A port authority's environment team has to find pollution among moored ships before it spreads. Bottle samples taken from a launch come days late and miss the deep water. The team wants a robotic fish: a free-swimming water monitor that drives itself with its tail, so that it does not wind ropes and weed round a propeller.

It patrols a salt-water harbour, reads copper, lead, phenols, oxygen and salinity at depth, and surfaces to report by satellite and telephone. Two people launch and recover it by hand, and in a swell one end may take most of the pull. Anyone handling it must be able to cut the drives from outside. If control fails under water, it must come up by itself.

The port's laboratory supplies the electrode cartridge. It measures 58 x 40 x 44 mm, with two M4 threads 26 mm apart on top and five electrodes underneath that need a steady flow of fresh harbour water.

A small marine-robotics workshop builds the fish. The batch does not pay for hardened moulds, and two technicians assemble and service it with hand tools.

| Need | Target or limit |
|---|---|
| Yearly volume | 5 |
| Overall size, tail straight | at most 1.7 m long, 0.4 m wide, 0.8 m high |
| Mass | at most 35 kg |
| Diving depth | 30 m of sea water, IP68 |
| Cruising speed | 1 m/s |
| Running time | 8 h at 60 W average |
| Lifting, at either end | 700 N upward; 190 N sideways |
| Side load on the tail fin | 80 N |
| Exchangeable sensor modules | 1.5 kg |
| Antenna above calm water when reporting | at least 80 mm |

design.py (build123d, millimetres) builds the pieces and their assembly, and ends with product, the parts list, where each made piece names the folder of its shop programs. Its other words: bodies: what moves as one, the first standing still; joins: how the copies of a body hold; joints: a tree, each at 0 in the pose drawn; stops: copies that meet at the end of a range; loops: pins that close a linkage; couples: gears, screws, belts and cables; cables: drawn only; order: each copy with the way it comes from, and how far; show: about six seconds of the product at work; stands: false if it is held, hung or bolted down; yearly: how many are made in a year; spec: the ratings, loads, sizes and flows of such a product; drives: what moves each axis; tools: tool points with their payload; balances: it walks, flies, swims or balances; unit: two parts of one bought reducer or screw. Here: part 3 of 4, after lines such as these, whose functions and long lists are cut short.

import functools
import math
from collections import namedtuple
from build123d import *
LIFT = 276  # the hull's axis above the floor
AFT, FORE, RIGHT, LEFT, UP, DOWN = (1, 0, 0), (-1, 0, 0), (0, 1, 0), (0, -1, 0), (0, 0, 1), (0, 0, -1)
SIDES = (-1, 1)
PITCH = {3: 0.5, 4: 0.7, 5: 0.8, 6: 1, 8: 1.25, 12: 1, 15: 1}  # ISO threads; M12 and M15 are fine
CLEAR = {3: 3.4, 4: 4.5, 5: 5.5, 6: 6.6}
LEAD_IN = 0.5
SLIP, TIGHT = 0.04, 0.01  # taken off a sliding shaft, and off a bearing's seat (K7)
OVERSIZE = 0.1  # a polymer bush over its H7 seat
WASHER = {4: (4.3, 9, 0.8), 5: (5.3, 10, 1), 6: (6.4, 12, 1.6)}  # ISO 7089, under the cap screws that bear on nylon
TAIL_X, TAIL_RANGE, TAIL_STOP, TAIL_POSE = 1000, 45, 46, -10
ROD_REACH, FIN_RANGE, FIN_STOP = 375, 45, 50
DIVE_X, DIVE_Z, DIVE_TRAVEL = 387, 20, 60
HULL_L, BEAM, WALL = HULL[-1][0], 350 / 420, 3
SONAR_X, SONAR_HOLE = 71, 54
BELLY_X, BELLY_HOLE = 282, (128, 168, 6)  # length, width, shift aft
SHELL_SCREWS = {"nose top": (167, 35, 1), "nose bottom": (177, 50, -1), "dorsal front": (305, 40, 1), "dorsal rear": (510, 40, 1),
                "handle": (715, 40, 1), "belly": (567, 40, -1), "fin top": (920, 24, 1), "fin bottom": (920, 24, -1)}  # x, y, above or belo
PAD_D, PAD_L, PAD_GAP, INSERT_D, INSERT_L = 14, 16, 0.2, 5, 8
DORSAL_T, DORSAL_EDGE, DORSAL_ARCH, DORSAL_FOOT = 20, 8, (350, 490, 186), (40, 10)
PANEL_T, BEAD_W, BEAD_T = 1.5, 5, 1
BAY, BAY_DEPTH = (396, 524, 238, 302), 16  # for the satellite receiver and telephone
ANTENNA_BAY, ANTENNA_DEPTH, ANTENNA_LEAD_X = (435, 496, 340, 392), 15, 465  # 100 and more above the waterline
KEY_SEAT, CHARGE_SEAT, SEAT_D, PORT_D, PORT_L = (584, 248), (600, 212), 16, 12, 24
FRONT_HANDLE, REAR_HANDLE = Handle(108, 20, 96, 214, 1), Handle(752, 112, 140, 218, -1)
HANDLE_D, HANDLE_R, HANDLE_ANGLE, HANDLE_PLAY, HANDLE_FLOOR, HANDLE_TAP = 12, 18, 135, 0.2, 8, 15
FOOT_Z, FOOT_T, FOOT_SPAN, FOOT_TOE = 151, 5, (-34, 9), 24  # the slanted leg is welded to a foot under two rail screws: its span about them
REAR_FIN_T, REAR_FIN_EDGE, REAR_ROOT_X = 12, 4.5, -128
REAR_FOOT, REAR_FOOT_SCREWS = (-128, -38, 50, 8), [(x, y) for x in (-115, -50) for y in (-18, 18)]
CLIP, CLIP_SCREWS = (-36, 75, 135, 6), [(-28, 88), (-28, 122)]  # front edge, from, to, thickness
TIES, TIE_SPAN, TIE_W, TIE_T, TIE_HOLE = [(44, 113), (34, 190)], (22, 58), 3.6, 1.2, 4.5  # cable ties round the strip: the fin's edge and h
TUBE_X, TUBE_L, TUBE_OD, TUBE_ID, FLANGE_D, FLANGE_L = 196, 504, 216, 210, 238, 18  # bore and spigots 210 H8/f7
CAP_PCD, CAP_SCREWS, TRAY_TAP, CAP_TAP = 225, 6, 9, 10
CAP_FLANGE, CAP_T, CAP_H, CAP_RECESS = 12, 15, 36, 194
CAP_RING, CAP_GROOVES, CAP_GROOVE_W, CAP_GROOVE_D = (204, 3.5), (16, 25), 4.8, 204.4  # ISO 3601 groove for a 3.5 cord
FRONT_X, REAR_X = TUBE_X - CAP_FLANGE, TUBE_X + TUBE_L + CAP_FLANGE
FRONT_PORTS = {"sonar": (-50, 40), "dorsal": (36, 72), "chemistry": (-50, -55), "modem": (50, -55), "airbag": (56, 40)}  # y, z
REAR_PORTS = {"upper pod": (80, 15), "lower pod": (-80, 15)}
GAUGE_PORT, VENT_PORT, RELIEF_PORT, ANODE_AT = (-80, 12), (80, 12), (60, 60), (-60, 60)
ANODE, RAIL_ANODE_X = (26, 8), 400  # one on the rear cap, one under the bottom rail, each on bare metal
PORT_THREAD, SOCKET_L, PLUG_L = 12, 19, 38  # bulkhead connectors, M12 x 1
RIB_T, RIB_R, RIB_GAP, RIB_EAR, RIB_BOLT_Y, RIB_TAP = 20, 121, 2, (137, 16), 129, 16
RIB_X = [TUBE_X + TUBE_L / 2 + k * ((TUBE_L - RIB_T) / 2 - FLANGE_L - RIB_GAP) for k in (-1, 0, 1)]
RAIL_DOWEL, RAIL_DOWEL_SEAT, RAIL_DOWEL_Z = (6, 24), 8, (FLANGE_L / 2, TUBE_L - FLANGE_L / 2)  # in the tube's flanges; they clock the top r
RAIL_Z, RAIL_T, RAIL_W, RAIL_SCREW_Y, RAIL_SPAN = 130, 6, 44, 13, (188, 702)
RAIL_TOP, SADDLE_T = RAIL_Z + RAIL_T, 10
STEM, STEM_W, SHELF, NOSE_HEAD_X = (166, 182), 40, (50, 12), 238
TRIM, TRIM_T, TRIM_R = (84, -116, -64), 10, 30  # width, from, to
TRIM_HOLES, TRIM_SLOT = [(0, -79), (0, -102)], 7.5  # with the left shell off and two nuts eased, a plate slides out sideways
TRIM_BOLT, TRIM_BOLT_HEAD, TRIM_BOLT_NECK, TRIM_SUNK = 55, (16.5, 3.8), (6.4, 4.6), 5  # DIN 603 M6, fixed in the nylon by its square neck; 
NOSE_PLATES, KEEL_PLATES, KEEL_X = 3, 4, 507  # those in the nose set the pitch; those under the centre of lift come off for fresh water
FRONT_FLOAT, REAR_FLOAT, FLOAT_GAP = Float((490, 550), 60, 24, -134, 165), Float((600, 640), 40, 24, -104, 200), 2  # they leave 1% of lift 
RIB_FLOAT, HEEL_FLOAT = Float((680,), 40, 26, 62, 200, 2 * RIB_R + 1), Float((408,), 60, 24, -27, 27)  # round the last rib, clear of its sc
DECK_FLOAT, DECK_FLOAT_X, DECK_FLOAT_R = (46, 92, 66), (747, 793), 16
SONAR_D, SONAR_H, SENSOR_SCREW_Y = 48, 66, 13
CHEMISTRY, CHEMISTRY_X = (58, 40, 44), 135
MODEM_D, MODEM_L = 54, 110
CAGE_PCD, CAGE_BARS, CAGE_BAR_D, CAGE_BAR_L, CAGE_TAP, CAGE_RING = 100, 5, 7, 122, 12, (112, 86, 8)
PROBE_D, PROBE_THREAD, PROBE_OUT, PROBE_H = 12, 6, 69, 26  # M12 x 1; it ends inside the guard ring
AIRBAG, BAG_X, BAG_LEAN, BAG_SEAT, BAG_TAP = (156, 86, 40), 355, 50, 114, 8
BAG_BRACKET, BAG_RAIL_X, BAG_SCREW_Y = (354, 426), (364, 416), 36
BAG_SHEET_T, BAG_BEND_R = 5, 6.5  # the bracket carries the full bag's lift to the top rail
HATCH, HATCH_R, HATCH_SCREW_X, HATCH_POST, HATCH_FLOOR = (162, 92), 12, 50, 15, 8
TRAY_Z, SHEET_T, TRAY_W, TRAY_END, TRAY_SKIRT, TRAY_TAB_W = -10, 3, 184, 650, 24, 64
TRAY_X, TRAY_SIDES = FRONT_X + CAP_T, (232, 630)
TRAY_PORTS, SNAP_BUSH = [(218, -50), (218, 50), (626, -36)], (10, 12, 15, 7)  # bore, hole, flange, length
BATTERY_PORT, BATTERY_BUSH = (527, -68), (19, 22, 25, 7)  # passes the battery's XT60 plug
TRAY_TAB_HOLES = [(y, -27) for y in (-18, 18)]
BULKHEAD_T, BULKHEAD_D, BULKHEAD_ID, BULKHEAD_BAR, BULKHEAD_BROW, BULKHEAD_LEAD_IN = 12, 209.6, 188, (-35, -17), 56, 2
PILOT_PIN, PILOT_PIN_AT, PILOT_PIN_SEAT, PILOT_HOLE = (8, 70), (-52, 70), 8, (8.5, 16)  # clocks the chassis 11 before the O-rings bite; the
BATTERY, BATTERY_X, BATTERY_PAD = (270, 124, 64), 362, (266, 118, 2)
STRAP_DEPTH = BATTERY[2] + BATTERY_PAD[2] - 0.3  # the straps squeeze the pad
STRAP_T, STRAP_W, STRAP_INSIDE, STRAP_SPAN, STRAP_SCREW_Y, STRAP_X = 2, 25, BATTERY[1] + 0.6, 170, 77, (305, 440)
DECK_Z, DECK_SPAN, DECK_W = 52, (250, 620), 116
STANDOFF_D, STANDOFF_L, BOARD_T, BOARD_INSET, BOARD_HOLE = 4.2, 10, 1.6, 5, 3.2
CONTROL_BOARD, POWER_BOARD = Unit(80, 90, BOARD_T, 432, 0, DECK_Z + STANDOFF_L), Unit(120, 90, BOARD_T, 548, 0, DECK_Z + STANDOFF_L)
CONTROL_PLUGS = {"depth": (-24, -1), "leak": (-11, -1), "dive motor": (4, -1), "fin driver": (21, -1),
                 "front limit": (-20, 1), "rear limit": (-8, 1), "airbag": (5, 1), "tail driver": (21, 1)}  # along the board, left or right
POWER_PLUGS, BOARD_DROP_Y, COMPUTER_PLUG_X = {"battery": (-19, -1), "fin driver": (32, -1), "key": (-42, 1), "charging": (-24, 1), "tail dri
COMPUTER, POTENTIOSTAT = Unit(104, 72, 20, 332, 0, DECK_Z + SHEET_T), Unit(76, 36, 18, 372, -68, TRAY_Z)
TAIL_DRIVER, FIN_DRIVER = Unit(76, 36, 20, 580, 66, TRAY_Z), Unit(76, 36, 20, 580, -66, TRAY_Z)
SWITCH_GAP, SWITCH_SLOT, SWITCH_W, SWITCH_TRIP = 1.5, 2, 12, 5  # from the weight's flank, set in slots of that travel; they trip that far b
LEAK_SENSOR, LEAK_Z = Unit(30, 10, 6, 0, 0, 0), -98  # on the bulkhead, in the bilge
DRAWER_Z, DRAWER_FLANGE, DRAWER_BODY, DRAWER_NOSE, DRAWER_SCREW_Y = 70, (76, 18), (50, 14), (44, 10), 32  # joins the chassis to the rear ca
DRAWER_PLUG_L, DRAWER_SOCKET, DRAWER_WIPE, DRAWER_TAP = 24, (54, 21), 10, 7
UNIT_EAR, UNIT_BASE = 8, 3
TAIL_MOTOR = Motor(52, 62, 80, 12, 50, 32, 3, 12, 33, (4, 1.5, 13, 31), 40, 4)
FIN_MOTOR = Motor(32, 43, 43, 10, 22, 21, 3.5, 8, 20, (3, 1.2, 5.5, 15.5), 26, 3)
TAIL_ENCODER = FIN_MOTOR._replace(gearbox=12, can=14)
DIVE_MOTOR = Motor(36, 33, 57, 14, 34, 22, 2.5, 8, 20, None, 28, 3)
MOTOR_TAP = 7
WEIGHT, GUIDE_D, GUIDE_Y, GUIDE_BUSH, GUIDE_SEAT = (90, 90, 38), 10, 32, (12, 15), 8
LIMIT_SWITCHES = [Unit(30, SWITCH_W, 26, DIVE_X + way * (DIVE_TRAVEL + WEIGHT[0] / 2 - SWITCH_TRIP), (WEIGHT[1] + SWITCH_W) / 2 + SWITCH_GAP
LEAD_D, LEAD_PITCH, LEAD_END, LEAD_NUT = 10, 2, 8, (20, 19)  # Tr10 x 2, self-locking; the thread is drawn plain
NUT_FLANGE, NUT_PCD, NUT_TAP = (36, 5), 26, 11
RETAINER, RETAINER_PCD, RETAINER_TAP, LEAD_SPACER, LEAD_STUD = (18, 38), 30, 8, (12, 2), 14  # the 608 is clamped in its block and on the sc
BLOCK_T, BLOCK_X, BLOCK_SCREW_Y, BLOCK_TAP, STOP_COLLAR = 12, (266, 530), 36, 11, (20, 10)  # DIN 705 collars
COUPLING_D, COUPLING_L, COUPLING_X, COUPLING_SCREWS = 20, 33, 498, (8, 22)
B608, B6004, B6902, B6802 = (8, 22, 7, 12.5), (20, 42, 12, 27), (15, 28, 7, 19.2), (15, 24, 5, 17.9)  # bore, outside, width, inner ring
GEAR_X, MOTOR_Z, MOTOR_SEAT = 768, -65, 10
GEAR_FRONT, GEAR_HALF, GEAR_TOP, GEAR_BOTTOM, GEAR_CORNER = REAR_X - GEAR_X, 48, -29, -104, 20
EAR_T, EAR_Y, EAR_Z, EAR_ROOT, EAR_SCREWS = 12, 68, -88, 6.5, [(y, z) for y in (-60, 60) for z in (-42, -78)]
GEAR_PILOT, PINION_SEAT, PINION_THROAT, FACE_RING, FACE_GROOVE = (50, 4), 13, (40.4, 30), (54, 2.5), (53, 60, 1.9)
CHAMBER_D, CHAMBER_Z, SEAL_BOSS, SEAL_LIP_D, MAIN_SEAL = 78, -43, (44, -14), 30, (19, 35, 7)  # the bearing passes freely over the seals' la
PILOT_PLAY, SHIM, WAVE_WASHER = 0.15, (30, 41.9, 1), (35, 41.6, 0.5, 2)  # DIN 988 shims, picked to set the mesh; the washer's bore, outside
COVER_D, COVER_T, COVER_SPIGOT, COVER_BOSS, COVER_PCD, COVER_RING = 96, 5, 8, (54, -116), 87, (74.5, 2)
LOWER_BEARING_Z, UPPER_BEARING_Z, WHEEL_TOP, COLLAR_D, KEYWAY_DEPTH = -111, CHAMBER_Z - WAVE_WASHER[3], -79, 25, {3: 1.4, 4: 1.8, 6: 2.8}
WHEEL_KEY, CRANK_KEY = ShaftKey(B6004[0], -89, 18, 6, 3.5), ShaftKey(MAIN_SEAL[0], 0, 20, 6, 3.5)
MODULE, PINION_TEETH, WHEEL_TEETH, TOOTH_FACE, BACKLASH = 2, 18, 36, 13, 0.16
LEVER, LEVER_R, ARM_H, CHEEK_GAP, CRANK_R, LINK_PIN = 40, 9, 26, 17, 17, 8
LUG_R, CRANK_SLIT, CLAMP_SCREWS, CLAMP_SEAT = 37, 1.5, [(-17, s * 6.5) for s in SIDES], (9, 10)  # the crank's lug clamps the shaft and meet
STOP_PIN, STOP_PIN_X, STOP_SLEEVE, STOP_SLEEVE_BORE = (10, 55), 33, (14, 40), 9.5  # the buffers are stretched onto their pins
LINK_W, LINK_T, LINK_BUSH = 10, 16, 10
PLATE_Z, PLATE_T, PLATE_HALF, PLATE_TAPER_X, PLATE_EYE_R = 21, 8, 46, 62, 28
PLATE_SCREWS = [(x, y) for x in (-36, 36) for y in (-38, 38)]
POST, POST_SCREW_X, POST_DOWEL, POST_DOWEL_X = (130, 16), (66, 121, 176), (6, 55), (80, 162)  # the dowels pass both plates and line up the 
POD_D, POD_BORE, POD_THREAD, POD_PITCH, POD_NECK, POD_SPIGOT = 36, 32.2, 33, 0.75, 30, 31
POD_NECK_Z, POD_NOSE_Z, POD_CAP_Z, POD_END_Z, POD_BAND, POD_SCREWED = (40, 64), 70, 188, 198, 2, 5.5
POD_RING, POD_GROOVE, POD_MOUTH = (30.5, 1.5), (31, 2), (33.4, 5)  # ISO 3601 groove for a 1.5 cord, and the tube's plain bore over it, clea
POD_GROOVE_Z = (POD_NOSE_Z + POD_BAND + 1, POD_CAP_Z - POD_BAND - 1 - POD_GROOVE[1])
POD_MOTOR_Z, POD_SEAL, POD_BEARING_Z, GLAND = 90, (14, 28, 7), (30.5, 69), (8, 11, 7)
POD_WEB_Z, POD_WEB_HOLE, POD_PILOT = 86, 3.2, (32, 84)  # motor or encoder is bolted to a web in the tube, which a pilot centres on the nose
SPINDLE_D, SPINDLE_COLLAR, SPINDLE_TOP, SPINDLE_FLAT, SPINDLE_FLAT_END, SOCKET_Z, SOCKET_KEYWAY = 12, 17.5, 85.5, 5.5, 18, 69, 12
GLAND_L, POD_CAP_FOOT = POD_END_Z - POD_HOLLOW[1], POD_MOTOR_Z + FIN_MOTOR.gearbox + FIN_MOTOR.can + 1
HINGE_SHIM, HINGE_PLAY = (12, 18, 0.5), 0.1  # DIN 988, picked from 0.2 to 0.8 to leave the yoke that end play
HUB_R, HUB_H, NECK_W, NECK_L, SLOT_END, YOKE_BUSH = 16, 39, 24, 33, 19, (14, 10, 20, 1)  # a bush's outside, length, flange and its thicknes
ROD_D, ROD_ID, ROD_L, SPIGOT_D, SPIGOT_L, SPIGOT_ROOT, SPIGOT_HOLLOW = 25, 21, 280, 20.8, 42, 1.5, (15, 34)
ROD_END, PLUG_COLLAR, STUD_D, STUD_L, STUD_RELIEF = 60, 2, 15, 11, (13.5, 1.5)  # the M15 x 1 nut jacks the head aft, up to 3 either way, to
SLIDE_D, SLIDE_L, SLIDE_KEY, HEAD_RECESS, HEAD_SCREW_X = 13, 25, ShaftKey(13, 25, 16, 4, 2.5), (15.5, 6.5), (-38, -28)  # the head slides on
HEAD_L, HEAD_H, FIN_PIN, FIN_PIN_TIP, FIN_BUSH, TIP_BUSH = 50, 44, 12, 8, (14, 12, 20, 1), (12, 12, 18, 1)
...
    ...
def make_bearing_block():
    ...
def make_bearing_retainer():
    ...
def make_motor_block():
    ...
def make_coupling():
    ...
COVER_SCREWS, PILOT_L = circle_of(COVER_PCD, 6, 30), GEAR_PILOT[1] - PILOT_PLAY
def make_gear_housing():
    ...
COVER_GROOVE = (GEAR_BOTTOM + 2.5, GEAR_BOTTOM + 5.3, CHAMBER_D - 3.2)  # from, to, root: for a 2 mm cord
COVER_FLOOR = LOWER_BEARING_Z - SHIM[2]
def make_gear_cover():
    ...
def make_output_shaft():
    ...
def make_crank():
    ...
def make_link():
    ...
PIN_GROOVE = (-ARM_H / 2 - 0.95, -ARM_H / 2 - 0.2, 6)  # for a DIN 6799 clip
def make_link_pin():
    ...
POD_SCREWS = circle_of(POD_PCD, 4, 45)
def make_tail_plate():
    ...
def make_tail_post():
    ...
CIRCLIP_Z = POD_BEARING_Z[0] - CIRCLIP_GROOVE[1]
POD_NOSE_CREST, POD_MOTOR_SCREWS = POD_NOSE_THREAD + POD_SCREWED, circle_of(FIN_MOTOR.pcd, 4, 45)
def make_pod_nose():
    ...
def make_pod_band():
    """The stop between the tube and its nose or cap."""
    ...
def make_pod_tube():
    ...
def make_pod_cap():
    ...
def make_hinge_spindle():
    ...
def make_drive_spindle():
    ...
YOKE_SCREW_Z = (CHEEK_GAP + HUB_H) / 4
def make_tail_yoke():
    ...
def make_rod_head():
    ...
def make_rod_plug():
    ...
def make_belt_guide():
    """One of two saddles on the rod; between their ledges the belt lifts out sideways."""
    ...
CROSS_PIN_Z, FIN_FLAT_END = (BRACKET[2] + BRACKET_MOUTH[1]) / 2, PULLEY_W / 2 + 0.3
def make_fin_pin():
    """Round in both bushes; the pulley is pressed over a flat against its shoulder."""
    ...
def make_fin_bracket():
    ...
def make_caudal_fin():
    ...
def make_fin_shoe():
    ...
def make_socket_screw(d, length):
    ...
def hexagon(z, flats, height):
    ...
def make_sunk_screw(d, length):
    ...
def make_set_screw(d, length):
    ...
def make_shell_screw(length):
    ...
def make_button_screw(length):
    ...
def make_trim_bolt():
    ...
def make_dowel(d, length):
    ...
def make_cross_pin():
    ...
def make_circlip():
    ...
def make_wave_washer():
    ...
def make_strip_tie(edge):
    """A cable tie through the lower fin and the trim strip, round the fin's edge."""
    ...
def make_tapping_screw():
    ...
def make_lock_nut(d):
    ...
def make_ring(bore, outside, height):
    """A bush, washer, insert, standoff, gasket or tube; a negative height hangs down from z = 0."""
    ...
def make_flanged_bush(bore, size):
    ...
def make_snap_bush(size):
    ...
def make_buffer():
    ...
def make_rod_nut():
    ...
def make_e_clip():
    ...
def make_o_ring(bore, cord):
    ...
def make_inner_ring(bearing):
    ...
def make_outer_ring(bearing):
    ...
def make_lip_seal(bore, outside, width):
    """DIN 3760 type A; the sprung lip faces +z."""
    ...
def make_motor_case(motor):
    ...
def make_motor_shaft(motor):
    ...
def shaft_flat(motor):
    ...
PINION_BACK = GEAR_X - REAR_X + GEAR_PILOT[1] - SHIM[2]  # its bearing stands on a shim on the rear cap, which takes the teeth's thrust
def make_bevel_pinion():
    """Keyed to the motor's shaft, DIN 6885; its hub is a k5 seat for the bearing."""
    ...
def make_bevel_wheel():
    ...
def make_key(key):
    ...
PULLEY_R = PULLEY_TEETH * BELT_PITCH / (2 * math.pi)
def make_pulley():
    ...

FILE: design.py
def make_belt():
    half = ROD_REACH + math.pi * PULLEY_R

    def at(s, out):
        turned, s = divmod(s, half)
        angle = max(s - ROD_REACH, 0) / PULLEY_R
        x, y = min(s, ROD_REACH) + (PULLEY_R + out) * math.sin(angle), (PULLEY_R + out) * math.cos(angle)
        return (ROD_REACH - x, -y, 0) if turned % 2 else (x, y, 0)

    tooth = [*((-u, depth) for u, depth in BELT_TOOTH[::-1]), *BELT_TOOTH]
    inside = [at((k + 0.5) * BELT_PITCH + u, -BELT_LAND - depth) for k in range(round(2 * half / BELT_PITCH)) for u, depth in tooth]
    with BuildSketch() as back:
        SlotCenterPoint((ROD_REACH / 2, 0), (ROD_REACH, 0), 2 * (PULLEY_R + BELT_BACK))
    with BuildPart() as belt:
        extrude(Face(back.wire(), [Wire.make_polygon(inside)]), BELT_W / 2, both=True)
    return belt.part


BLOCK_FRONT = BLOCK_X[0] - BLOCK_T / 2
LEAD_SPAN = (BLOCK_FRONT + B608[2], COUPLING_X)  # between the screw's shoulders


def make_lead_screw():
    length, nose, tail = LEAD_SPAN[1] - LEAD_SPAN[0], B608[2] + LEAD_STUD, 16
    with BuildPart() as screw:
        revolve(half_section((0, -nose), (LEAD_END, -nose, LEAD_IN), (LEAD_END, 0), (LEAD_D, 0), (LEAD_D, length), (LEAD_END, length), (LEAD_END, length + tail, LEAD_IN), (0, length + tail)), Axis.Z)
        block(LEAD_END, (shaft_flat(DIVE_MOTOR), LEAD_END), (length + 2, length + tail), Mode.SUBTRACT)
    return screw.part


def make_lead_nut():
    (body, length), (flange, thick), bore = LEAD_NUT, NUT_FLANGE, LEAD_D + 0.1
    with BuildPart() as nut:
        revolve(half_section((bore, -thick), (flange, -thick), (flange, 0), (body - SLIP, 0), (body - SLIP, length, LEAD_IN), (bore, length)), Axis.Z)
        holes([(x, y, 0) for x, y in NUT_SCREWS], DOWN, CLEAR[4], thick)
    return nut.part


def make_guide_rod():
    length = BLOCK_X[1] - BLOCK_X[0] - BLOCK_T + 2 * GUIDE_SEAT
    with BuildPart() as rod:
        revolve(half_section((0, 0), (GUIDE_D, 0, LEAD_IN), (GUIDE_D, length, LEAD_IN), (0, length)), Axis.Z)
    return rod.part


STOP_X = [DIVE_X + s * (DIVE_TRAVEL + (WEIGHT[0] + STOP_COLLAR[1]) / 2) for s in SIDES]


def make_stop_collar():
    with BuildPart() as collar:
        add(make_ring(GUIDE_D, *STOP_COLLAR))
        holes([(0, 0, STOP_COLLAR[1] / 2)], RIGHT, 5, STOP_COLLAR[0] / 2)
    return collar.part


def make_unit(unit):
    """A boxed electronic unit on a base with two ears; its sockets lie in a slot on top."""
    with BuildPart() as box:
        block(unit.length, unit.width, (0, UNIT_BASE))
        block(unit.length - 2 * UNIT_EAR, unit.width, (0, unit.height))
        block(unit.length - 2 * UNIT_EAR - 4, unit.width / 3, (unit.height - 2, unit.height), Mode.SUBTRACT)
        holes([(x - unit.x, 0, 0) for x, _ in unit_holes(unit)], UP, CLEAR[3], UNIT_BASE)
    return box.part


def make_limit_switch():
    """Its ears are slotted toward the weight."""
    switch = LIMIT_SWITCHES[0]
    with BuildPart() as box:
        add(make_unit(switch))
        with BuildSketch():
            with Locations(*[(x - switch.x, 0) for x, _ in unit_holes(switch)]):
                SlotCenterToCenter(SWITCH_SLOT, CLEAR[3], rotation=90)
        extrude(amount=UNIT_BASE, mode=Mode.SUBTRACT)
    return box.part


def drawer_flange():
    block(*DRAWER_FLANGE, (0, UNIT_BASE))
    holes([(s * DRAWER_SCREW_Y, 0, 0) for s in SIDES], UP, CLEAR[3], UNIT_BASE)


def make_drawer_plug():
    with BuildPart() as plug:
        block(*DRAWER_NOSE, (0, DRAWER_PLUG_L))
        chamfer(plug.edges().group_by(Axis.Z)[-1], 1.5)
        drawer_flange()
        with BuildSketch():
            RectangleRounded(DRAWER_BODY[0] - 0.6, DRAWER_BODY[1] - 0.6, 4.5)
        extrude(amount=-BULKHEAD_T)
    return plug.part


def make_drawer_socket():
    width, length = DRAWER_SOCKET
    with BuildPart() as socket:
        drawer_flange()
        block(width, DRAWER_FLANGE[1], (0, length))
        block(DRAWER_NOSE[0] + 0.4, DRAWER_NOSE[1] + 0.4, (length - DRAWER_WIPE - 1.5, length), Mode.SUBTRACT)
    return socket.part


def make_battery():
    with BuildPart() as pack:
        block(BATTERY[0], BATTERY[1], (-BATTERY[2], 0))
        fillet(pack.edges().filter_by(Axis.X), 4)
        boss([(BATTERY[0] / 2, -37, -BATTERY[2] / 2)], AFT, 9, 3)
    return pack.part


def make_port(barrel, length):
    """What screws into an M12 port: a thread, a hexagon with a face O-ring under it, and a barrel."""
    with BuildPart() as body:
        boss([(0, 0, 0)], DOWN, PORT_THREAD, SOCKET_L)
        hexagon(0, 18, 6)
        boss([(0, 0, 6)], UP, barrel, length)
        holes([(0, 0, 6 + length)], DOWN, barrel - 4, 1.5)
    return body.part


def make_plug():
    with BuildPart() as plug:
        revolve(half_section((PORT_THREAD, 7), (17, 7, 1), (17, 21, 1), (13, 21), (9, PLUG_L), (0, PLUG_L), (0, 16), (PORT_THREAD, 16)), Axis.Z)
    return plug.part


def make_gland():
    thread, flats, height = GLAND
    with BuildPart() as gland:
        boss([(0, 0, 0)], DOWN, thread, GLAND_L)
        hexagon(0, flats, 3)
        boss([(0, 0, 0)], UP, flats - 2, height)
        holes([(0, 0, height)], DOWN, 5.2, height + GLAND_L)
    return gland.part


def make_fin_fitting(d, length):
    """The key switch or the charging socket, with its knob or cap."""
    with BuildPart() as fitting:
        revolve(half_section((0, 4 - PORT_L), (PORT_D - 0.3, 4 - PORT_L), (PORT_D - 0.3, 0), (d - 3, 0), (d - 3, 2), (d, 2), (d, length, 2), (0, length)), Axis.Z)
    return fitting.part


def make_radio():
    with BuildPart() as radio:
        across(oblong(BAY[0] + 4, BAY[1] - 30, BAY[2] + 14, BAY[3] - 4, 4), -12, 0)
    return radio.part


def make_antenna():
    x0, x1, z0, z1 = ANTENNA_BAY
    with BuildPart() as antenna:
        across(oblong(x0 + 3, x1 - 3, z0 + 4, z1 - 2, 4), -11, 0)
    return antenna.part


def make_sonar():
    with BuildPart() as sonar:
        revolve(half_section((0, 0), (SONAR_D, 0, 1), (SONAR_D, 28), (SONAR_D - 2, 29), (SONAR_D, 30), (SONAR_D, SONAR_H), (0, SONAR_H)), Axis.Z)
        fillet(sonar.edges().group_by(Axis.Z)[-1], 16)
        boss([(0, 0, 18)], LEFT, 10, SONAR_D / 2 + 6)
        holes([(0, s * SENSOR_SCREW_Y, 0) for s in SIDES], UP, 4, 10)
    return sonar.part


def make_chemistry():
    length, width, height = CHEMISTRY
    with BuildPart() as cartridge:
        block(length, width, (-height, 0))
        fillet(cartridge.edges().filter_by(Axis.X), 4)
        boss([(-length / 2, 0, -height / 2)], FORE, 10, 6)
        holes([(x, 0, -height) for x in range(-20, 21, 10)], UP, 7, 4)  # a well for each of the five electrodes
        holes([(0, s * SENSOR_SCREW_Y, 0) for s in SIDES], DOWN, 4, 10)
    return cartridge.part


def make_modem():
    with BuildPart() as modem:
        revolve(half_section((0, 0), (MODEM_D, 0, 1), (MODEM_D, -38), (MODEM_D - 2, -39), (MODEM_D, -40), (MODEM_D, -MODEM_L), (0, -MODEM_L)), Axis.Z)
        fillet(modem.edges().group_by(Axis.Z)[0], 10)
        for way in (RIGHT, AFT):
            boss([(0, 0, -20)], way, 10, MODEM_D / 2 + 6)
        holes([(x - BELLY_X, y, 0) for x, y in MODEM_AT], DOWN, 4, 8)
    return modem.part


def make_probe():
    body, top = PROBE_D + 5, PROBE_H - 6
    with BuildPart() as probe:
        revolve(half_section((0, -PROBE_THREAD), (PROBE_D, -PROBE_THREAD, 0.8), (PROBE_D, 0), (body, 0), (body, top, 2), (7, top), (7, PROBE_H), (0, PROBE_H)), Axis.Z)
        holes([(0, body / 2, top / 2)], LEFT, 8, body)  # the measuring cell
    return probe.part


def make_airbag():
    """The folded bag, its two cartridges, valve and cell, in a case whose lid it blows off."""
    length, width, height = AIRBAG
    with BuildPart() as pack:
        block(length, width, (0, height))
        fillet(pack.edges().filter_by(Axis.Z), HATCH_R)
        fillet(pack.edges().group_by(Axis.Z)[-1], 8)
        boss([(-length / 2, 0, height / 2)], FORE, 10, 6)
        holes([(x, y, 0) for x, y in BAG_SCREWS], UP, 4, BAG_TAP)
        holes([(x, y, height) for x, y in HATCH_SCREWS], DOWN, 4, BAG_TAP)
    return pack.part


# ---- Places
HULL_AXIS = Pos(0, 0, LIFT)
TURNED_OVER = Rot(180, 0, 0)
PODS = [Pos(TAIL_X, 0, 0), Pos(TAIL_X, 0, 0) * TURNED_OVER]
GEAR, SWING, BEVEL_RATIO = Pos(GEAR_X, 0, 0), Rot(0, 0, TAIL_POSE), -WHEEL_TEETH / PINION_TEETH
CRANK, TAIL, PINION = GEAR * SWING, PODS[0] * SWING, lengthwise(GEAR_X, 0, MOTOR_Z) * Rot(0, 0, BEVEL_RATIO * TAIL_POSE)
SPINDLES, FIN = [TAIL, TAIL * TURNED_OVER], TAIL * Pos(ROD_REACH, 0, 0)
TAIL_MOTOR_AT, DIVE_MOTOR_AT = lengthwise(REAR_X - MOTOR_SEAT, 0, MOTOR_Z), lengthwise(BLOCK_X[1] + BLOCK_T / 2, 0, DIVE_Z, -1)
POD_MOTOR_AT = Pos(0, 0, POD_MOTOR_Z) * Rot(0, 180, 0)
PORTS = [lengthwise(FRONT_X, y, z, -1) for y, z in FRONT_PORTS.values()] + [lengthwise(REAR_X, y, z) for y, z in REAR_PORTS.values()]
SHELL_AT = [shell_screw(name, side) for name in SHELL_SCREWS for side in SIDES]
LINK_PINS = [arm * Pos(0, LEVER, 0) for arm in (CRANK, TAIL)]
CAGE_Z, BATTERY_TOP = -RAIL_TOP - CAGE_BAR_L, TRAY_Z - SHEET_T - STRAP_DEPTH + BATTERY[2]
TERMINAL_Z = BATTERY_TOP - BATTERY[2] / 2
HANDLE_SEATS = [facing((handle.x, 0, handle.foot - HANDLE_FLOOR), DOWN) for handle in (FRONT_HANDLE, REAR_HANDLE)]
FOOT_SEATS = [facing((x, y, up * (RAIL_TOP + SADDLE_T)), (0, 0, up)) for up in (1, -1) for x, y in foot_taps(up)]
REAR_FIN_SEATS = [pod * Pos(x, y, PLATE_Z + PLATE_T + REAR_FOOT[3]) for pod in PODS for x, y in REAR_FOOT_SCREWS]
RIB_SEATS = [turn * Pos(x, RIB_BOLT_Y, RIB_EAR[1]) for turn in (Location(), TURNED_OVER) for x in RIB_X]
TRIM_SEATS = [facing((STEM[0] - NOSE_PLATES * TRIM_T, y, z), FORE) for y, z in TRIM_HOLES]
KEEL_SEATS = [facing((x, y, -RAIL_TOP - SADDLE_T - KEEL_PLATES * TRIM_T), DOWN) for x, y in KEEL_HOLES]
ANODES = [lengthwise(REAR_X, *ANODE_AT), facing((RAIL_ANODE_X, 0, -RAIL_TOP), DOWN)]
LEAD_NUT_AT, RETAINER_AT = lengthwise(DIVE_X - WEIGHT[0] / 2, 0, DIVE_Z), lengthwise(BLOCK_FRONT, 0, DIVE_Z, -1)
HATCH_SEATS = [BAG * Pos(x, y, BAG_LID + HATCH_FLOOR) for x, y in HATCH_SCREWS]
SENSOR_SEATS = [facing((x, s * SENSOR_SCREW_Y, z), way) for x, z, way in ((SONAR_X, 0, DOWN), (CHEMISTRY_X, SHELF[1], UP)) for s in SIDES]
LEAK_AT, SOCKET_X = lengthwise(TRAY_END, 0, LEAK_Z, -1), REAR_X - CAP_T - 12
BOARD_AT = [at for board in (CONTROL_BOARD, POWER_BOARD) for at in board_holes(board)]


def put(shape, *places):
    return [HULL_AXIS * place * shape for place in places]


def driven(screw, points, way):
    """Screws whose heads bear at the points and face that way."""
    return put(screw, *[facing(p, way) for p in points])


def on_washers(d, length, seats):
    return put(make_socket_screw(d, length), *[seat * Pos(0, 0, WASHER[d][2]) for seat in seats])


def unit_at(unit):
    return HULL_AXIS * Pos(unit.x, unit.y, unit.z)


if __name__ == "__main__":
    half_rib, tail_plate = make_half_rib(), make_tail_plate()
    assembly = Compound(children=[
        HULL_AXIS * make_left_shell(),  # Left shell-1
        HULL_AXIS * make_right_shell(),  # Right shell-1
        *put(make_shell_screw(12), *[facing(at, normal) for at, normal in SHELL_AT]),  # Shell screw
        *put(make_ring(4, INSERT_D, -INSERT_L), *[facing(at - normal * (WALL + PAD_GAP), normal) for at, normal in SHELL_AT]),  # Shell insert
        HULL_AXIS * make_dorsal_fin(),  # Dorsal fin-1
        HULL_AXIS * Pos(0, -DORSAL_T / 2, 0) * make_panel_bead(),  # Panel bead-1
        HULL_AXIS * Pos(0, -DORSAL_T / 2 - BEAD_T, 0) * make_dorsal_panel(),  # Dorsal panel-1
        HULL_AXIS * Pos(0, -DORSAL_T / 2, 0) * make_antenna_cover(),  # Antenna cover-1
        HULL_AXIS * Pos(0, BAY_DEPTH - DORSAL_T / 2, 0) * make_radio(),  # Radio-1
        HULL_AXIS * Pos(0, ANTENNA_DEPTH - DORSAL_T / 2, 0) * make_antenna(),  # Antenna-1
        HULL_AXIS * lengthwise(KEY_SEAT[0], 0, KEY_SEAT[1]) * make_fin_fitting(17, 14),  # Key switch-1
        HULL_AXIS * lengthwise(CHARGE_SEAT[0], 0, CHARGE_SEAT[1]) * make_fin_fitting(14, 10),  # Charging socket-1
        HULL_AXIS * make_front_handle(),  # Front handle-1
        HULL_AXIS * make_rear_handle(),  # Rear handle-1
        *put(make_handle_foot(), *[Pos(x, 0, FOOT_Z) for x in RIB_X[::2]]),  # Handle foot
        *put(make_ring(*WASHER[6]), *HANDLE_SEATS),  # Handle washer
        *on_washers(6, 20, HANDLE_SEATS),  # Handle screw
        HULL_AXIS * PODS[0] * make_rear_fin(),  # Rear fin-1
        HULL_AXIS * PODS[1] * make_lower_fin(),  # Lower fin-1
        *put(make_ring(*WASHER[5]), *REAR_FIN_SEATS),  # Rear fin washer
        *on_washers(5, 16, REAR_FIN_SEATS),  # Rear fin screw
        *put(make_pod_clip(), *PODS),  # Pod clip
        *put(make_tapping_screw(), *[pod * facing((x, REAR_FIN_T / 2 + CLIP[3], z), RIGHT) for pod in PODS for x, z in CLIP_SCREWS]),  # Clip screw
        HULL_AXIS * Pos(TAIL_X, REAR_FIN_T / 2, 0) * make_trim_strip(),  # Trim strip-1
        HULL_AXIS * Pos(TAIL_X, 0, -TIES[0][1]) * make_strip_tie(TIES[0][0]),  # Upper tie-1
        HULL_AXIS * Pos(TAIL_X, 0, -TIES[1][1]) * make_strip_tie(TIES[1][0]),  # Lower tie-1

        HULL_AXIS * make_nose_frame(),  # Nose frame-1
        HULL_AXIS * make_handle_saddle(),  # Handle saddle-1
        HULL_AXIS * make_belly_saddle(),  # Belly saddle-1
        *put(half_rib, *[turn * lengthwise(x) for turn in (Location(), TURNED_OVER) for x in RIB_X]),  # Half rib
        *put(make_socket_screw(5, 30), *RIB_SEATS),  # Rib screw
        HULL_AXIS * Pos(0, 0, RAIL_Z) * make_top_rail(),  # Top rail-1
        *driven(make_dowel(*RAIL_DOWEL), [(TUBE_X + z, 0, FLANGE_D / 2 - RAIL_DOWEL_SEAT) for z in RAIL_DOWEL_Z], UP),  # Rail dowel
        HULL_AXIS * Pos(0, 0, -RAIL_TOP) * make_bottom_rail(),  # Bottom rail-1
        *driven(make_socket_screw(6, 20), [(x, s * RAIL_SCREW_Y, -RAIL_TOP) for x in RIB_X for s in SIDES], DOWN),  # Rail screw
        *driven(make_socket_screw(6, 20), [(RIB_X[1], s * RAIL_SCREW_Y, RAIL_TOP) for s in SIDES], UP),  # Rail screw
        *driven(make_socket_screw(6, 40), [(x, s * RAIL_SCREW_Y, FOOT_Z + FOOT_T) for x in RIB_X[::2] for s in SIDES], UP),  # Long rail screw
        *put(make_ring(*WASHER[6]), *FOOT_SEATS),  # Foot washer
        *on_washers(6, 18, FOOT_SEATS),  # Foot screw
        *put(make_trim_weight(), *[lengthwise(STEM[0] - (k + 1) * TRIM_T) for k in range(NOSE_PLATES)]),  # Trim weight
        *put(make_trim_weight(), *[Pos(KEEL_SHIFT, 0, -RAIL_TOP - SADDLE_T - (k + 1) * TRIM_T) * Rot(0, 0, 90) for k in range(KEEL_PLATES)]),  # Trim weight
        *put(make_ring(*WASHER[6]), *TRIM_SEATS, *KEEL_SEATS),  # Trim washer
        *driven(make_trim_bolt(), [(STEM[1] - TRIM_SUNK, y, z) for y, z in TRIM_HOLES], AFT),  # Trim screw
        *driven(make_trim_bolt(), [(x, y, -RAIL_TOP - TRIM_SUNK) for x, y in KEEL_HOLES], UP),  # Trim screw
        *put(make_lock_nut(6), *[seat * Pos(0, 0, WASHER[6][2]) for seat in TRIM_SEATS + KEEL_SEATS]),  # Trim nut
        *put(make_front_float(), *[lengthwise(x, way=s) for s in SIDES for x in FRONT_FLOAT.stations]),  # Front float
        *put(make_rear_float(), *[lengthwise(x, way=s) for s in SIDES for x in REAR_FLOAT.stations]),  # Rear float
        *put(make_gearbox_float(), TURNED_OVER, Location()),  # Gearbox float
        *put(make_rib_float(), *[lengthwise(x, way=s) for s in SIDES for x in RIB_FLOAT.stations]),  # Rib float
        HULL_AXIS * lengthwise(HEEL_FLOAT.stations[0]) * make_heel_float(),  # Heel float-1
        *put(make_deck_float(), *[lengthwise(x, 0, PLATE_Z + PLATE_T) for x in DECK_FLOAT_X]),  # Deck float

        HULL_AXIS * Pos(SONAR_X, 0, SHELF[1]) * make_sonar(),  # Sonar-1
        HULL_AXIS * Pos(CHEMISTRY_X, 0, 0) * make_chemistry(),  # Electrode cartridge-1
        *put(make_ring(*WASHER[4]), *SENSOR_SEATS),  # Sensor washer
        *on_washers(4, 20, SENSOR_SEATS),  # Sensor screw
        HULL_AXIS * Pos(BELLY_X, 0, -RAIL_TOP) * make_modem(),  # Acoustic modem-1
        *driven(make_sunk_screw(4, 12), [(x, y, -RAIL_Z) for x, y in MODEM_AT], UP),  # Modem screw
        *put(make_cage_bar(), *[Pos(x, y, CAGE_Z) for x, y in CAGE_AT]),  # Cage bar
        HULL_AXIS * Pos(BELLY_X, 0, CAGE_Z) * TURNED_OVER * make_cage_ring(),  # Cage ring-1
        *driven(make_sunk_screw(4, 16), [(x, y, -RAIL_Z) for x, y in CAGE_AT], UP),  # Cage screw
        *driven(make_sunk_screw(4, 16), [(x, y, CAGE_Z - CAGE_RING[2]) for x, y in CAGE_AT], DOWN),  # Cage screw
        HULL_AXIS * Pos(BELLY_X + PROBE_OUT, 0, CAGE_Z) * make_probe(),  # Salinity probe-1
        HULL_AXIS * BAG * Pos(0, 0, BAG_SEAT) * make_airbag(),  # Airbag-1
        *put(make_socket_screw(4, 12), *[BAG * facing((x, y, BAG_SEAT - BAG_SHEET_T), DOWN) for x, y in BAG_SCREWS]),  # Airbag screw
        HULL_AXIS * make_airbag_bracket(),  # Airbag bracket-1
        *driven(make_socket_screw(6, 12), [(x, 0, RAIL_TOP + BAG_SHEET_T) for x in BAG_RAIL_X], UP),  # Bracket screw
        HULL_AXIS * make_airbag_hatch(),  # Airbag hatch-1
        *put(make_ring(*WASHER[4]), *HATCH_SEATS),  # Hatch washer
        *on_washers(4, 16, HATCH_SEATS),  # Hatch screw

        HULL_AXIS * lengthwise(TUBE_X) * make_housing_tube(),  # Housing tube-1
        HULL_AXIS * lengthwise(FRONT_X) * make_front_cap(),  # Front cap-1
        HULL_AXIS * lengthwise(REAR_X, way=-1) * make_rear_cap(),  # Rear cap-1
        *put(make_o_ring(*CAP_RING), *[lengthwise(x + way * (z + CAP_GROOVE_W / 2)) for x, way in ((FRONT_X, 1), (REAR_X, -1)) for z in CAP_GROOVES]),  # Cap O-ring
        *put(make_socket_screw(6, 30), *[lengthwise(x, y, z, way) for x, way in ((FRONT_X, -1), (REAR_X, 1)) for y, z in circle_of(CAP_PCD, CAP_SCREWS)]),  # Cap screw
        *put(make_port(PORT_THREAD, 10), *PORTS),  # Bulkhead socket
        *put(make_plug(), *PORTS),  # Cable plug
        HULL_AXIS * lengthwise(FRONT_X, *GAUGE_PORT, -1) * make_port(16, 12),  # Depth sensor-1
        HULL_AXIS * lengthwise(FRONT_X, *VENT_PORT, -1) * make_port(14, 7),  # Vent plug-1
        HULL_AXIS * lengthwise(REAR_X, *RELIEF_PORT) * make_port(17, 14),  # Relief valve-1
        HULL_AXIS * lengthwise(REAR_X - CAP_T + PILOT_PIN_SEAT, *PILOT_PIN_AT, -1) * make_dowel(*PILOT_PIN),  # Pilot pin-1
        *put(make_ring(CLEAR[6], *ANODE), *ANODES),  # Anode
        *put(make_socket_screw(6, 16), *[anode * Pos(0, 0, ANODE[1]) for anode in ANODES]),  # Anode screw

        HULL_AXIS * Pos(0, 0, TRAY_Z) * make_tray(),  # Tray-1
        *driven(make_snap_bush(SNAP_BUSH), [(x, y, TRAY_Z) for x, y in TRAY_PORTS], UP),  # Cable bush
        HULL_AXIS * Pos(*BATTERY_PORT, TRAY_Z) * make_snap_bush(BATTERY_BUSH),  # Battery bush-1
        *driven(make_socket_screw(5, 10), [(TRAY_X + SHEET_T, y, z) for y, z in TRAY_TAB_HOLES], AFT),  # Tray screw
        *driven(make_socket_screw(5, 14), [(TRAY_END - SHEET_T, y, z) for y, z in TRAY_TAB_HOLES], FORE),  # Bulkhead screw
        HULL_AXIS * lengthwise(TRAY_END) * make_bulkhead(),  # Bulkhead-1
        HULL_AXIS * lengthwise(TRAY_END + BULKHEAD_T, 0, DRAWER_Z) * make_drawer_plug(),  # Drawer plug-1
        *driven(make_socket_screw(3, 10), [(TRAY_END + BULKHEAD_T + UNIT_BASE, y, z) for y, z in DRAWER_HOLES], AFT),  # Plug screw
        HULL_AXIS * lengthwise(REAR_X - CAP_T, 0, DRAWER_Z, -1) * make_drawer_socket(),  # Drawer socket-1
        *driven(make_socket_screw(3, 8), [(REAR_X - CAP_T - UNIT_BASE, y, z) for y, z in DRAWER_HOLES], FORE),  # Socket screw
        HULL_AXIS * Pos(BATTERY_X, 0, TRAY_Z - SHEET_T - BATTERY_PAD[2]) * make_battery_pad(),  # Battery pad-1
        HULL_AXIS * Pos(BATTERY_X, 0, BATTERY_TOP) * make_battery(),  # Battery-1
        *driven(make_buffer(), [(x, y, TRAY_Z - SHEET_T) for x, y in BUFFER_AT], DOWN),  # Battery buffer
        *put(make_battery_strap(), *[Pos(x, 0, TRAY_Z - SHEET_T) for x in STRAP_X]),  # Battery strap

        *driven(make_socket_screw(4, 10), [(x, y, TRAY_Z - SHEET_T - STRAP_T) for x, y in STRAP_AT], DOWN),  # Strap screw
        *driven(make_lock_nut(4), [(x, y, TRAY_Z) for x, y in STRAP_AT], UP),  # Strap nut
        unit_at(POTENTIOSTAT) * make_unit(POTENTIOSTAT),  # Potentiostat-1
        unit_at(TAIL_DRIVER) * make_unit(TAIL_DRIVER),  # Tail driver-1
        unit_at(FIN_DRIVER) * make_unit(FIN_DRIVER),  # Fin driver-1
        *put(make_limit_switch(), *[Pos(switch.x, switch.y, switch.z) for switch in LIMIT_SWITCHES]),  # Limit switch
        HULL_AXIS * LEAK_AT * make_unit(LEAK_SENSOR),  # Leak sensor-1
        *driven(make_socket_screw(3, 10), [(TRAY_END - UNIT_BASE, y, z) for y, z in LEAK_HOLES], FORE),  # Leak sensor screw
        unit_at(COMPUTER) * make_unit(COMPUTER),  # Computer-1
        *driven(make_socket_screw(3, 6), [(x, y, unit.z + UNIT_BASE) for unit in (*TRAY_UNITS, COMPUTER) for x, y in unit_holes(unit)], UP),  # Unit screw
        HULL_AXIS * Pos(0, 0, DECK_Z) * make_board_deck(),  # Board deck-1
        *driven(make_socket_screw(4, 12), [(x, y, DECK_Z + SHEET_T) for x, y in BLOCK_AT], UP),  # Deck screw
        *driven(make_ring(3, STANDOFF_D, STANDOFF_L), [(x, y, DECK_Z) for x, y in BOARD_AT], UP),  # Standoff
        unit_at(CONTROL_BOARD) * make_control_board(),  # Control board-1
        unit_at(POWER_BOARD) * make_power_board(),  # Power board-1
        *driven(make_socket_screw(3, 6), [(x, y, DECK_Z + STANDOFF_L + BOARD_T) for x, y in BOARD_AT], UP),  # Board screw

        HULL_AXIS * lengthwise(BLOCK_X[0], 0, DIVE_Z) * make_bearing_block(),  # Bearing block-1
        HULL_AXIS * lengthwise(BLOCK_X[1], 0, DIVE_Z, -1) * make_motor_block(),  # Motor block-1
        *driven(make_sunk_screw(4, 12), [(x, y, TRAY_Z - SHEET_T) for x, y in BLOCK_AT], DOWN),  # Block screw
        *put(make_guide_rod(), *[lengthwise(BLOCK_FRONT + BLOCK_T - GUIDE_SEAT, s * GUIDE_Y, DIVE_Z) for s in SIDES]),  # Guide rod
        *put(make_stop_collar(), *[lengthwise(x - STOP_COLLAR[1] / 2, s * GUIDE_Y, DIVE_Z) for x in STOP_X for s in SIDES]),  # Stop collar
        *driven(make_set_screw(5, 6), [(x, s * GUIDE_Y, DIVE_Z + GUIDE_D / 2 + 6) for x in STOP_X for s in SIDES], UP),  # Collar screw
        HULL_AXIS * lengthwise(DIVE_X, 0, DIVE_Z) * make_dive_weight(),  # Dive weight-1
        *put(make_ring(GUIDE_D + 0.06, GUIDE_BUSH[0] + OVERSIZE, GUIDE_BUSH[1]), *[lengthwise(DIVE_X - way * WEIGHT[0] / 2, s * GUIDE_Y, DIVE_Z, way) for way in (1, -1) for s in SIDES]),  # Guide bush
        HULL_AXIS * LEAD_NUT_AT * make_lead_nut(),  # Lead nut-1
        *put(make_socket_screw(4, 14), *[LEAD_NUT_AT * facing((x, y, -NUT_FLANGE[1]), DOWN) for x, y in NUT_SCREWS]),  # Nut screw
        HULL_AXIS * lengthwise(LEAD_SPAN[0], 0, DIVE_Z) * make_lead_screw(),  # Lead screw-1
        HULL_AXIS * lengthwise(LEAD_SPAN[0], 0, DIVE_Z, -1) * make_inner_ring(B608),  # Screw bearing inner-1
        HULL_AXIS * lengthwise(LEAD_SPAN[0], 0, DIVE_Z, -1) * make_outer_ring(B608),  # Screw bearing outer-1
        HULL_AXIS * RETAINER_AT * make_bearing_retainer(),  # Bearing retainer-1
        *put(make_socket_screw(3, 10), *[RETAINER_AT * Pos(x, y, SHEET_T) for x, y in RETAINER_SCREWS]),  # Retainer screw
        HULL_AXIS * RETAINER_AT * make_ring(LEAD_END + 0.1, *LEAD_SPACER),  # Bearing spacer-1
        HULL_AXIS * RETAINER_AT * Pos(0, 0, LEAD_SPACER[1]) * make_lock_nut(LEAD_END),  # Bearing nut-1
        HULL_AXIS * lengthwise(COUPLING_X, 0, DIVE_Z) * make_coupling(),  # Coupling-1
        *driven(make_set_screw(4, 6), [(COUPLING_X + z, 0, DIVE_Z + shaft_flat(DIVE_MOTOR) + 6) for z in COUPLING_SCREWS], UP),  # Coupling screw
        HULL_AXIS * DIVE_MOTOR_AT * make_motor_case(DIVE_MOTOR),  # Dive motor-1
        HULL_AXIS * DIVE_MOTOR_AT * make_motor_shaft(DIVE_MOTOR),  # Dive motor shaft-1
        *put(make_socket_screw(3, 18), *[DIVE_MOTOR_AT * Pos(x, y, BLOCK_T) for x, y in circle_of(DIVE_MOTOR.pcd, 4, 45)]),  # Dive motor screw

        HULL_AXIS * TAIL_MOTOR_AT * make_motor_case(TAIL_MOTOR),  # Tail motor-1
        HULL_AXIS * TAIL_MOTOR_AT * Rot(0, 0, 180 + BEVEL_RATIO * TAIL_POSE) * make_motor_shaft(TAIL_MOTOR),  # Tail motor shaft-1
        *put(make_sunk_screw(4, 12), *[TAIL_MOTOR_AT * Pos(x, y, MOTOR_SEAT - GEAR_PILOT[1]) for x, y in circle_of(TAIL_MOTOR.pcd, 4, 45)]),  # Tail motor screw
        HULL_AXIS * PINION * make_bevel_pinion(),  # Bevel pinion-1
        *put(make_ring(*SHIM), lengthwise(REAR_X - GEAR_PILOT[1], 0, MOTOR_Z), GEAR * Pos(0, 0, COVER_FLOOR)),  # Gear shim
        HULL_AXIS * PINION * Pos(0, 0, -PINION_BACK) * make_inner_ring(B6004),  # Pinion bearing inner-1
        HULL_AXIS * PINION * Pos(0, 0, -PINION_BACK) * make_outer_ring(B6004),  # Pinion bearing outer-1
        HULL_AXIS * GEAR * make_gear_housing(),  # Gear housing-1
        HULL_AXIS * lengthwise(REAR_X + FACE_GROOVE[2] / 2, 0, MOTOR_Z) * make_o_ring(*FACE_RING),  # Face O-ring-1
        *driven(make_socket_screw(6, 20), [(REAR_X + EAR_T, y, z) for y, z in EAR_SCREWS], AFT),  # Housing screw
        HULL_AXIS * GEAR * make_gear_cover(),  # Gear cover-1
        HULL_AXIS * GEAR * Pos(0, 0, sum(COVER_GROOVE[:2]) / 2) * make_o_ring(*COVER_RING),  # Cover O-ring-1
        *driven(make_socket_screw(4, 12), [(GEAR_X + x, y, GEAR_BOTTOM - COVER_T) for x, y in COVER_SCREWS], DOWN),  # Cover screw
        HULL_AXIS * CRANK * make_output_shaft(),  # Output shaft-1
        HULL_AXIS * CRANK * Pos(0, 0, MOTOR_Z) * make_bevel_wheel(),  # Bevel wheel-1
        HULL_AXIS * CRANK * make_key(WHEEL_KEY),  # Wheel key-1
        HULL_AXIS * CRANK * make_key(CRANK_KEY),  # Crank key-1
        *put(make_inner_ring(B6004), *[GEAR * Pos(0, 0, z) for z in (UPPER_BEARING_Z, LOWER_BEARING_Z)]),  # Main bearing inner
        *put(make_outer_ring(B6004), *[GEAR * Pos(0, 0, z) for z in (UPPER_BEARING_Z, LOWER_BEARING_Z)]),  # Main bearing outer
        HULL_AXIS * GEAR * Pos(0, 0, UPPER_BEARING_Z + B6004[2]) * make_wave_washer(),  # Wave washer-1
        *put(make_lip_seal(*MAIN_SEAL), *[GEAR * Pos(0, 0, SEAL_BOSS[1] - 1 - k * MAIN_SEAL[2]) for k in (2, 1)]),  # Main seal
        HULL_AXIS * CRANK * make_crank(),  # Crank-1
        *put(make_socket_screw(5, 20), *[CRANK * facing((CLAMP_SEAT[0], y, z), AFT) for y, z in CLAMP_SCREWS]),  # Crank screw
        *put(make_dowel(*STOP_PIN), *[GEAR * Pos(s * STOP_PIN_X, 0, -STOP_PIN[1] / 2) for s in SIDES]),  # Stop pin
        *put(make_ring(STOP_SLEEVE_BORE, *STOP_SLEEVE), *[GEAR * Pos(s * STOP_PIN_X, 0, -PLATE_Z) for s in SIDES]),  # Stop buffer
        HULL_AXIS * Pos(LINK_PINS[0].position) * make_link(),  # Link-1
        *put(make_ring(LINK_PIN + SLIP, LINK_BUSH + OVERSIZE, LINK_T), *[pin * Pos(0, 0, -LINK_T / 2) for pin in LINK_PINS]),  # Link bush
        *put(make_link_pin(), *LINK_PINS),  # Link pin
        *put(make_e_clip(), *[pin * Pos(0, 0, PIN_GROOVE[0]) * Rot(0, 0, -90) for pin in LINK_PINS]),  # Pin clip
        *put(tail_plate, *[GEAR * turn * Pos(0, 0, PLATE_Z) for turn in (Location(), TURNED_OVER)]),  # Tail plate
        *driven(make_socket_screw(6, 20), [(GEAR_X + x, y, -PLATE_Z) for x, y in PLATE_SCREWS], UP),  # Plate screw
        HULL_AXIS * GEAR * Pos(POST_SCREW_X[1], 0, 0) * make_tail_post(),  # Tail post-1
        *put(make_sunk_screw(6, 20), *[GEAR * turn * Pos(x, 0, PLATE_Z + PLATE_T) for turn in (Location(), TURNED_OVER) for x in POST_SCREW_X]),  # Post screw
        *put(make_dowel(*POST_DOWEL), *[GEAR * Pos(x, 0, -POST_DOWEL[1] / 2) for x in POST_DOWEL_X]),  # Post dowel

        *put(make_pod_nose(), *PODS),  # Pod nose
        *put(make_pod_tube(), *PODS),  # Pod tube
        *put(make_pod_cap(), *PODS),  # Pod cap
        *put(make_pod_band(), *[pod * Pos(0, 0, z) for pod in PODS for z in (POD_NOSE_Z, POD_CAP_Z - POD_BAND)]),  # Pod band
        *put(make_o_ring(*POD_RING), *[pod * Pos(0, 0, z + POD_GROOVE[1] / 2) for pod in PODS for z in POD_GROOVE_Z]),  # Pod O-ring
        *put(make_gland(), *[pod * Pos(0, 0, POD_END_Z) for pod in PODS]),  # Pod gland
        *put(make_lip_seal(*POD_SEAL), *[pod * Pos(0, 0, CIRCLIP_Z) * TURNED_OVER for pod in PODS]),  # Pod seal
        *put(make_circlip(), *[pod * Pos(0, 0, CIRCLIP_Z) for pod in PODS]),  # Pod circlip
        *put(make_inner_ring(B6902), *[pod * Pos(0, 0, POD_BEARING_Z[0]) for pod in PODS]),  # Pod bearing inner
        *put(make_outer_ring(B6902), *[pod * Pos(0, 0, POD_BEARING_Z[0]) for pod in PODS]),  # Pod bearing outer
        *put(make_inner_ring(B6802), *[pod * Pos(0, 0, POD_BEARING_Z[1]) for pod in PODS]),  # Far bearing inner
        *put(make_outer_ring(B6802), *[pod * Pos(0, 0, POD_BEARING_Z[1]) for pod in PODS]),  # Far bearing outer
        *put(make_button_screw(10), *[pod * facing((x, y, POD_WEB_Z), DOWN) for pod in PODS for x, y in POD_MOTOR_SCREWS]),  # Pod motor screw
        *put(make_sunk_screw(4, 14), *[pod * facing((x, y, PLATE_Z), DOWN) for pod in PODS for x, y in POD_SCREWS]),  # Pod screw
        HULL_AXIS * SPINDLES[0] * make_hinge_spindle(),  # Hinge spindle-1
        HULL_AXIS * PODS[0] * POD_MOTOR_AT * make_motor_case(TAIL_ENCODER),  # Tail encoder-1
        HULL_AXIS * SPINDLES[0] * POD_MOTOR_AT * make_motor_shaft(TAIL_ENCODER),  # Tail encoder shaft-1
        HULL_AXIS * SPINDLES[1] * make_drive_spindle(),  # Drive spindle-1
        HULL_AXIS * PODS[1] * POD_MOTOR_AT * make_motor_case(FIN_MOTOR),  # Fin motor-1
        HULL_AXIS * SPINDLES[1] * POD_MOTOR_AT * make_motor_shaft(FIN_MOTOR),  # Fin motor shaft-1

        HULL_AXIS * TAIL * make_tail_yoke(),  # Tail yoke-1
        HULL_AXIS * TAIL * facing((0, -SPINDLE_FLAT - 10, YOKE_SCREW_Z), LEFT) * make_set_screw(4, 10),  # Yoke screw-1
        HULL_AXIS * SPINDLES[1] * Pos(0, 0, HUB_H / 2) * make_flanged_bush(SPINDLE_D, YOKE_BUSH),  # Yoke bush-1
        HULL_AXIS * TAIL * Pos(0, 0, HUB_H / 2) * make_ring(*HINGE_SHIM),  # Hinge shim-1
        HULL_AXIS * FIN * lengthwise(-ROD_END, way=-1) * make_ring(ROD_ID, ROD_D, ROD_L),  # Tail rod-1
        *put(make_belt_guide(), *[TAIL * turn * lengthwise(x) for turn in (Location(), TURNED_OVER) for x in GUIDE_X]),  # Belt guide
        HULL_AXIS * FIN * lengthwise(-ROD_END) * make_rod_plug(),  # Rod plug-1
        HULL_AXIS * FIN * lengthwise(-ROD_END) * make_key(SLIDE_KEY),  # Slide key-1
        HULL_AXIS * FIN * lengthwise(-HEAD_L, way=-1) * make_rod_nut(),  # Rod nut-1
        HULL_AXIS * FIN * make_rod_head(),  # Rod head-1
        *put(make_set_screw(5, 12), *[FIN * facing((x, 0, (SLIP - SLIDE_D) / 2 - 12), DOWN) for x in HEAD_SCREW_X]),  # Head screw
        HULL_AXIS * FIN * Pos(0, 0, HEAD_H / 2) * make_flanged_bush(FIN_PIN, FIN_BUSH),  # Fin bush-1
        HULL_AXIS * FIN * TURNED_OVER * Pos(0, 0, HEAD_H / 2) * make_flanged_bush(FIN_PIN_TIP, TIP_BUSH),  # Tip bush-1
        *put(make_pulley(), TAIL, FIN),  # Pulley
        HULL_AXIS * TAIL * make_belt(),  # Belt-1
        HULL_AXIS * FIN * make_fin_pin(),  # Fin pin-1
        HULL_AXIS * FIN * make_fin_bracket(),  # Fin bracket-1
        *put(make_cross_pin(), *[FIN * facing((0, 0, s * CROSS_PIN_Z), LEFT) for s in SIDES]),  # Cross pin
        *put(make_dowel(*FIN_STOP_PIN), *[FIN * turn * Pos(FIN_STOP_R, 0, HEAD_H / 2 - FIN_STOP_WAY[1] + 1) for turn in (Location(), TURNED_OVER)]),  # Fin stop pin
        HULL_AXIS * FIN * make_caudal_fin(),  # Caudal fin-1
        *put(make_sunk_screw(4, 10), *[FIN * facing((x, FIN_T / 2, z), RIGHT) for x, z in RIM_SCREWS]),  # Fin screw
        HULL_AXIS * FIN * make_fin_shoe(),  # Fin shoe-1
    ])


# ---- The product
def lifted(x, y, z):
    return [x, y, z + LIFT]


def n(name, first=1, last=None):
    """The copies of a piece, from first to last."""
    return [f"{name}-{k}" for k in range(first, (last or first) + 1)]


def one(*names):
    return [f"{name}-1" for name in names]


def made(name, material, finish, **more):
    return {name: {"folder": name.lower().replace(" ", "_"), "material": material, "finish": finish, **more}}


def sold(name, material, finish, grams, threads=None, **more):
    return {"bought": name, "material": material, "finish": finish, "grams": grams, **({"threads": threads} if threads else {}), **more}


def standard(name, finish="stainless steel"):
    return {"bought": name, "finish": finish}


def thread(male, d, start, end, pitch=None):
    return {"male": male, "d": d, "pitch": pitch or PITCH[d], "from": list(start), "to": list(end)}


def motor_threads(motor):
    return [thread(False, motor.thread, (x, y, 0), (x, y, -MOTOR_TAP)) for x, y in circle_of(motor.pcd, 4, 45)]


def pod_thread(male, z0, z1):
    return thread(male, POD_THREAD, (0, 0, z0), (0, 0, z1), POD_PITCH)


def each(copies, others, how):
    return [[copy, other, how] for copy, other in zip(copies, others if isinstance(others, list) else [others] * len(copies))]


def step(copies, way=None, travel=40):
    return {"put": copies, **({"from": [round(v, 5) for v in way], "travel": travel} if way is not None else {})}


def swung(way):
    return tuple(Vector(way).rotate(Axis.Z, TAIL_POSE))


def in_place(copies, how):
    return {"put": copies, "in_place": how}


def group(name, *steps):
    return {"group": name, "steps": list(steps)}


def normal_steps(name, *places):
    """The inserts or screws at these places of the shell, each along its own axis."""
    return [step(n(name, k + 1), tuple(normal), 20) for k, (_, normal) in enumerate(SHELL_AT) if list(SHELL_SCREWS)[k // 2] in places]


def washer_steps(place, first, last, way, travel=40):
    return [step(n(f"{place} {part}", first, last), way, travel) for part in ("washer", "screw")]


def trim_steps(first, plates, way):
    """Plates on two bolts, from the first on, under their washers and nuts."""
    return [*[step([plate], LEFT, 60) for plate in plates], *[step(n(f"Trim {part}", first, first + 1), way, 12) for part in ("washer", "nut")]]


def pod_steps(k, spindle, motor):
    """A pod, built and screwed to its tail plate. The tube turns on with its motor, the cap round the loose lead; the gland's nut is tightened last."""
    out, into = (UP, DOWN) if k == 1 else (DOWN, UP)
    return [group(f"spindle {k}", step(one(spindle)), step(n("Pod bearing inner", k) + n("Pod bearing outer", k), into, 60), step(n("Far bearing inner", k) + n("Far bearing outer", k), out)),
            group(f"motor {k}", step(n("Pod tube", k)), step(one(motor, motor + " shaft"), out, 130), step(n("Pod motor screw", 4 * k - 3, 4 * k), into)),
            group(f"cap {k}", step(n("Pod cap", k)), step(n("Pod band", 2 * k), into), in_place(n("Pod O-ring", 2 * k), "opened"), step(n("Pod gland", k), out)),
            group(f"pod {k}", step(n("Pod nose", k)), step([f"@spindle {k}"], into, 70), step(n("Pod circlip", k), into, 50), step(n("Pod seal", k), into, 50),
                  step(n("Pod band", 2 * k - 1), out), in_place(n("Pod O-ring", 2 * k - 1), "opened"), step([f"@motor {k}"], out), step([f"@cap {k}"], out)),
            step([f"@pod {k}"], out, 50), step(n("Pod screw", 4 * k - 3, 4 * k), into)]


def lead(d, finish, *corners):
    """A cable in the hull: straight runs between the corners, with bends of 3.8 diameters."""
    p = [Vector(corner) for corner in corners]
    runs = [(b - a).normalized() for a, b in zip(p, p[1:])]
    through = [(p[0], runs[0])]
    for corner, before, after in zip(p[1:], runs, runs[1:]):
        setback = 3.8 * d * math.tan(math.radians(before.get_angle(after)) / 2)
        through += [(corner - before * setback, before), (corner + after * setback, after)]
    return {"d": d, "finish": finish, "through": [["hull", [round(v, 2) for v in lifted(*at)], [round(v, 3) for v in way]] for at, way in [*through, (p[-1], runs[-1])]]}


def at_port(name, wet, run):
    """The end of a bulkhead connector, wet or dry, and a corner that far from it."""
    x, out, (y, z) = (REAR_X, 1, REAR_PORTS[name]) if name in REAR_PORTS else (FRONT_X, -1, FRONT_PORTS.get(name, GAUGE_PORT))
    end, way = (x + out * PLUG_L, out) if wet else (x - out * SOCKET_L, -out)
    return [(end, y, z), (end + way * run, y, z)]


def at_board(board, plugs, name, down):
    """A plug on a board's edge, and two corners that take its cable down past the deck to that height."""
    (x, side), z = plugs[name], board.z + BOARD_T + 3
    return [(board.x + x, side * (board.width / 2 - 5), z), (board.x + x, side * BOARD_DROP_Y, z), (board.x + x, side * BOARD_DROP_Y, down)]


def control(name, down):
    return at_board(CONTROL_BOARD, CONTROL_PLUGS, name, down)


def power(name, down):
    return at_board(POWER_BOARD, POWER_PLUGS, name, down)
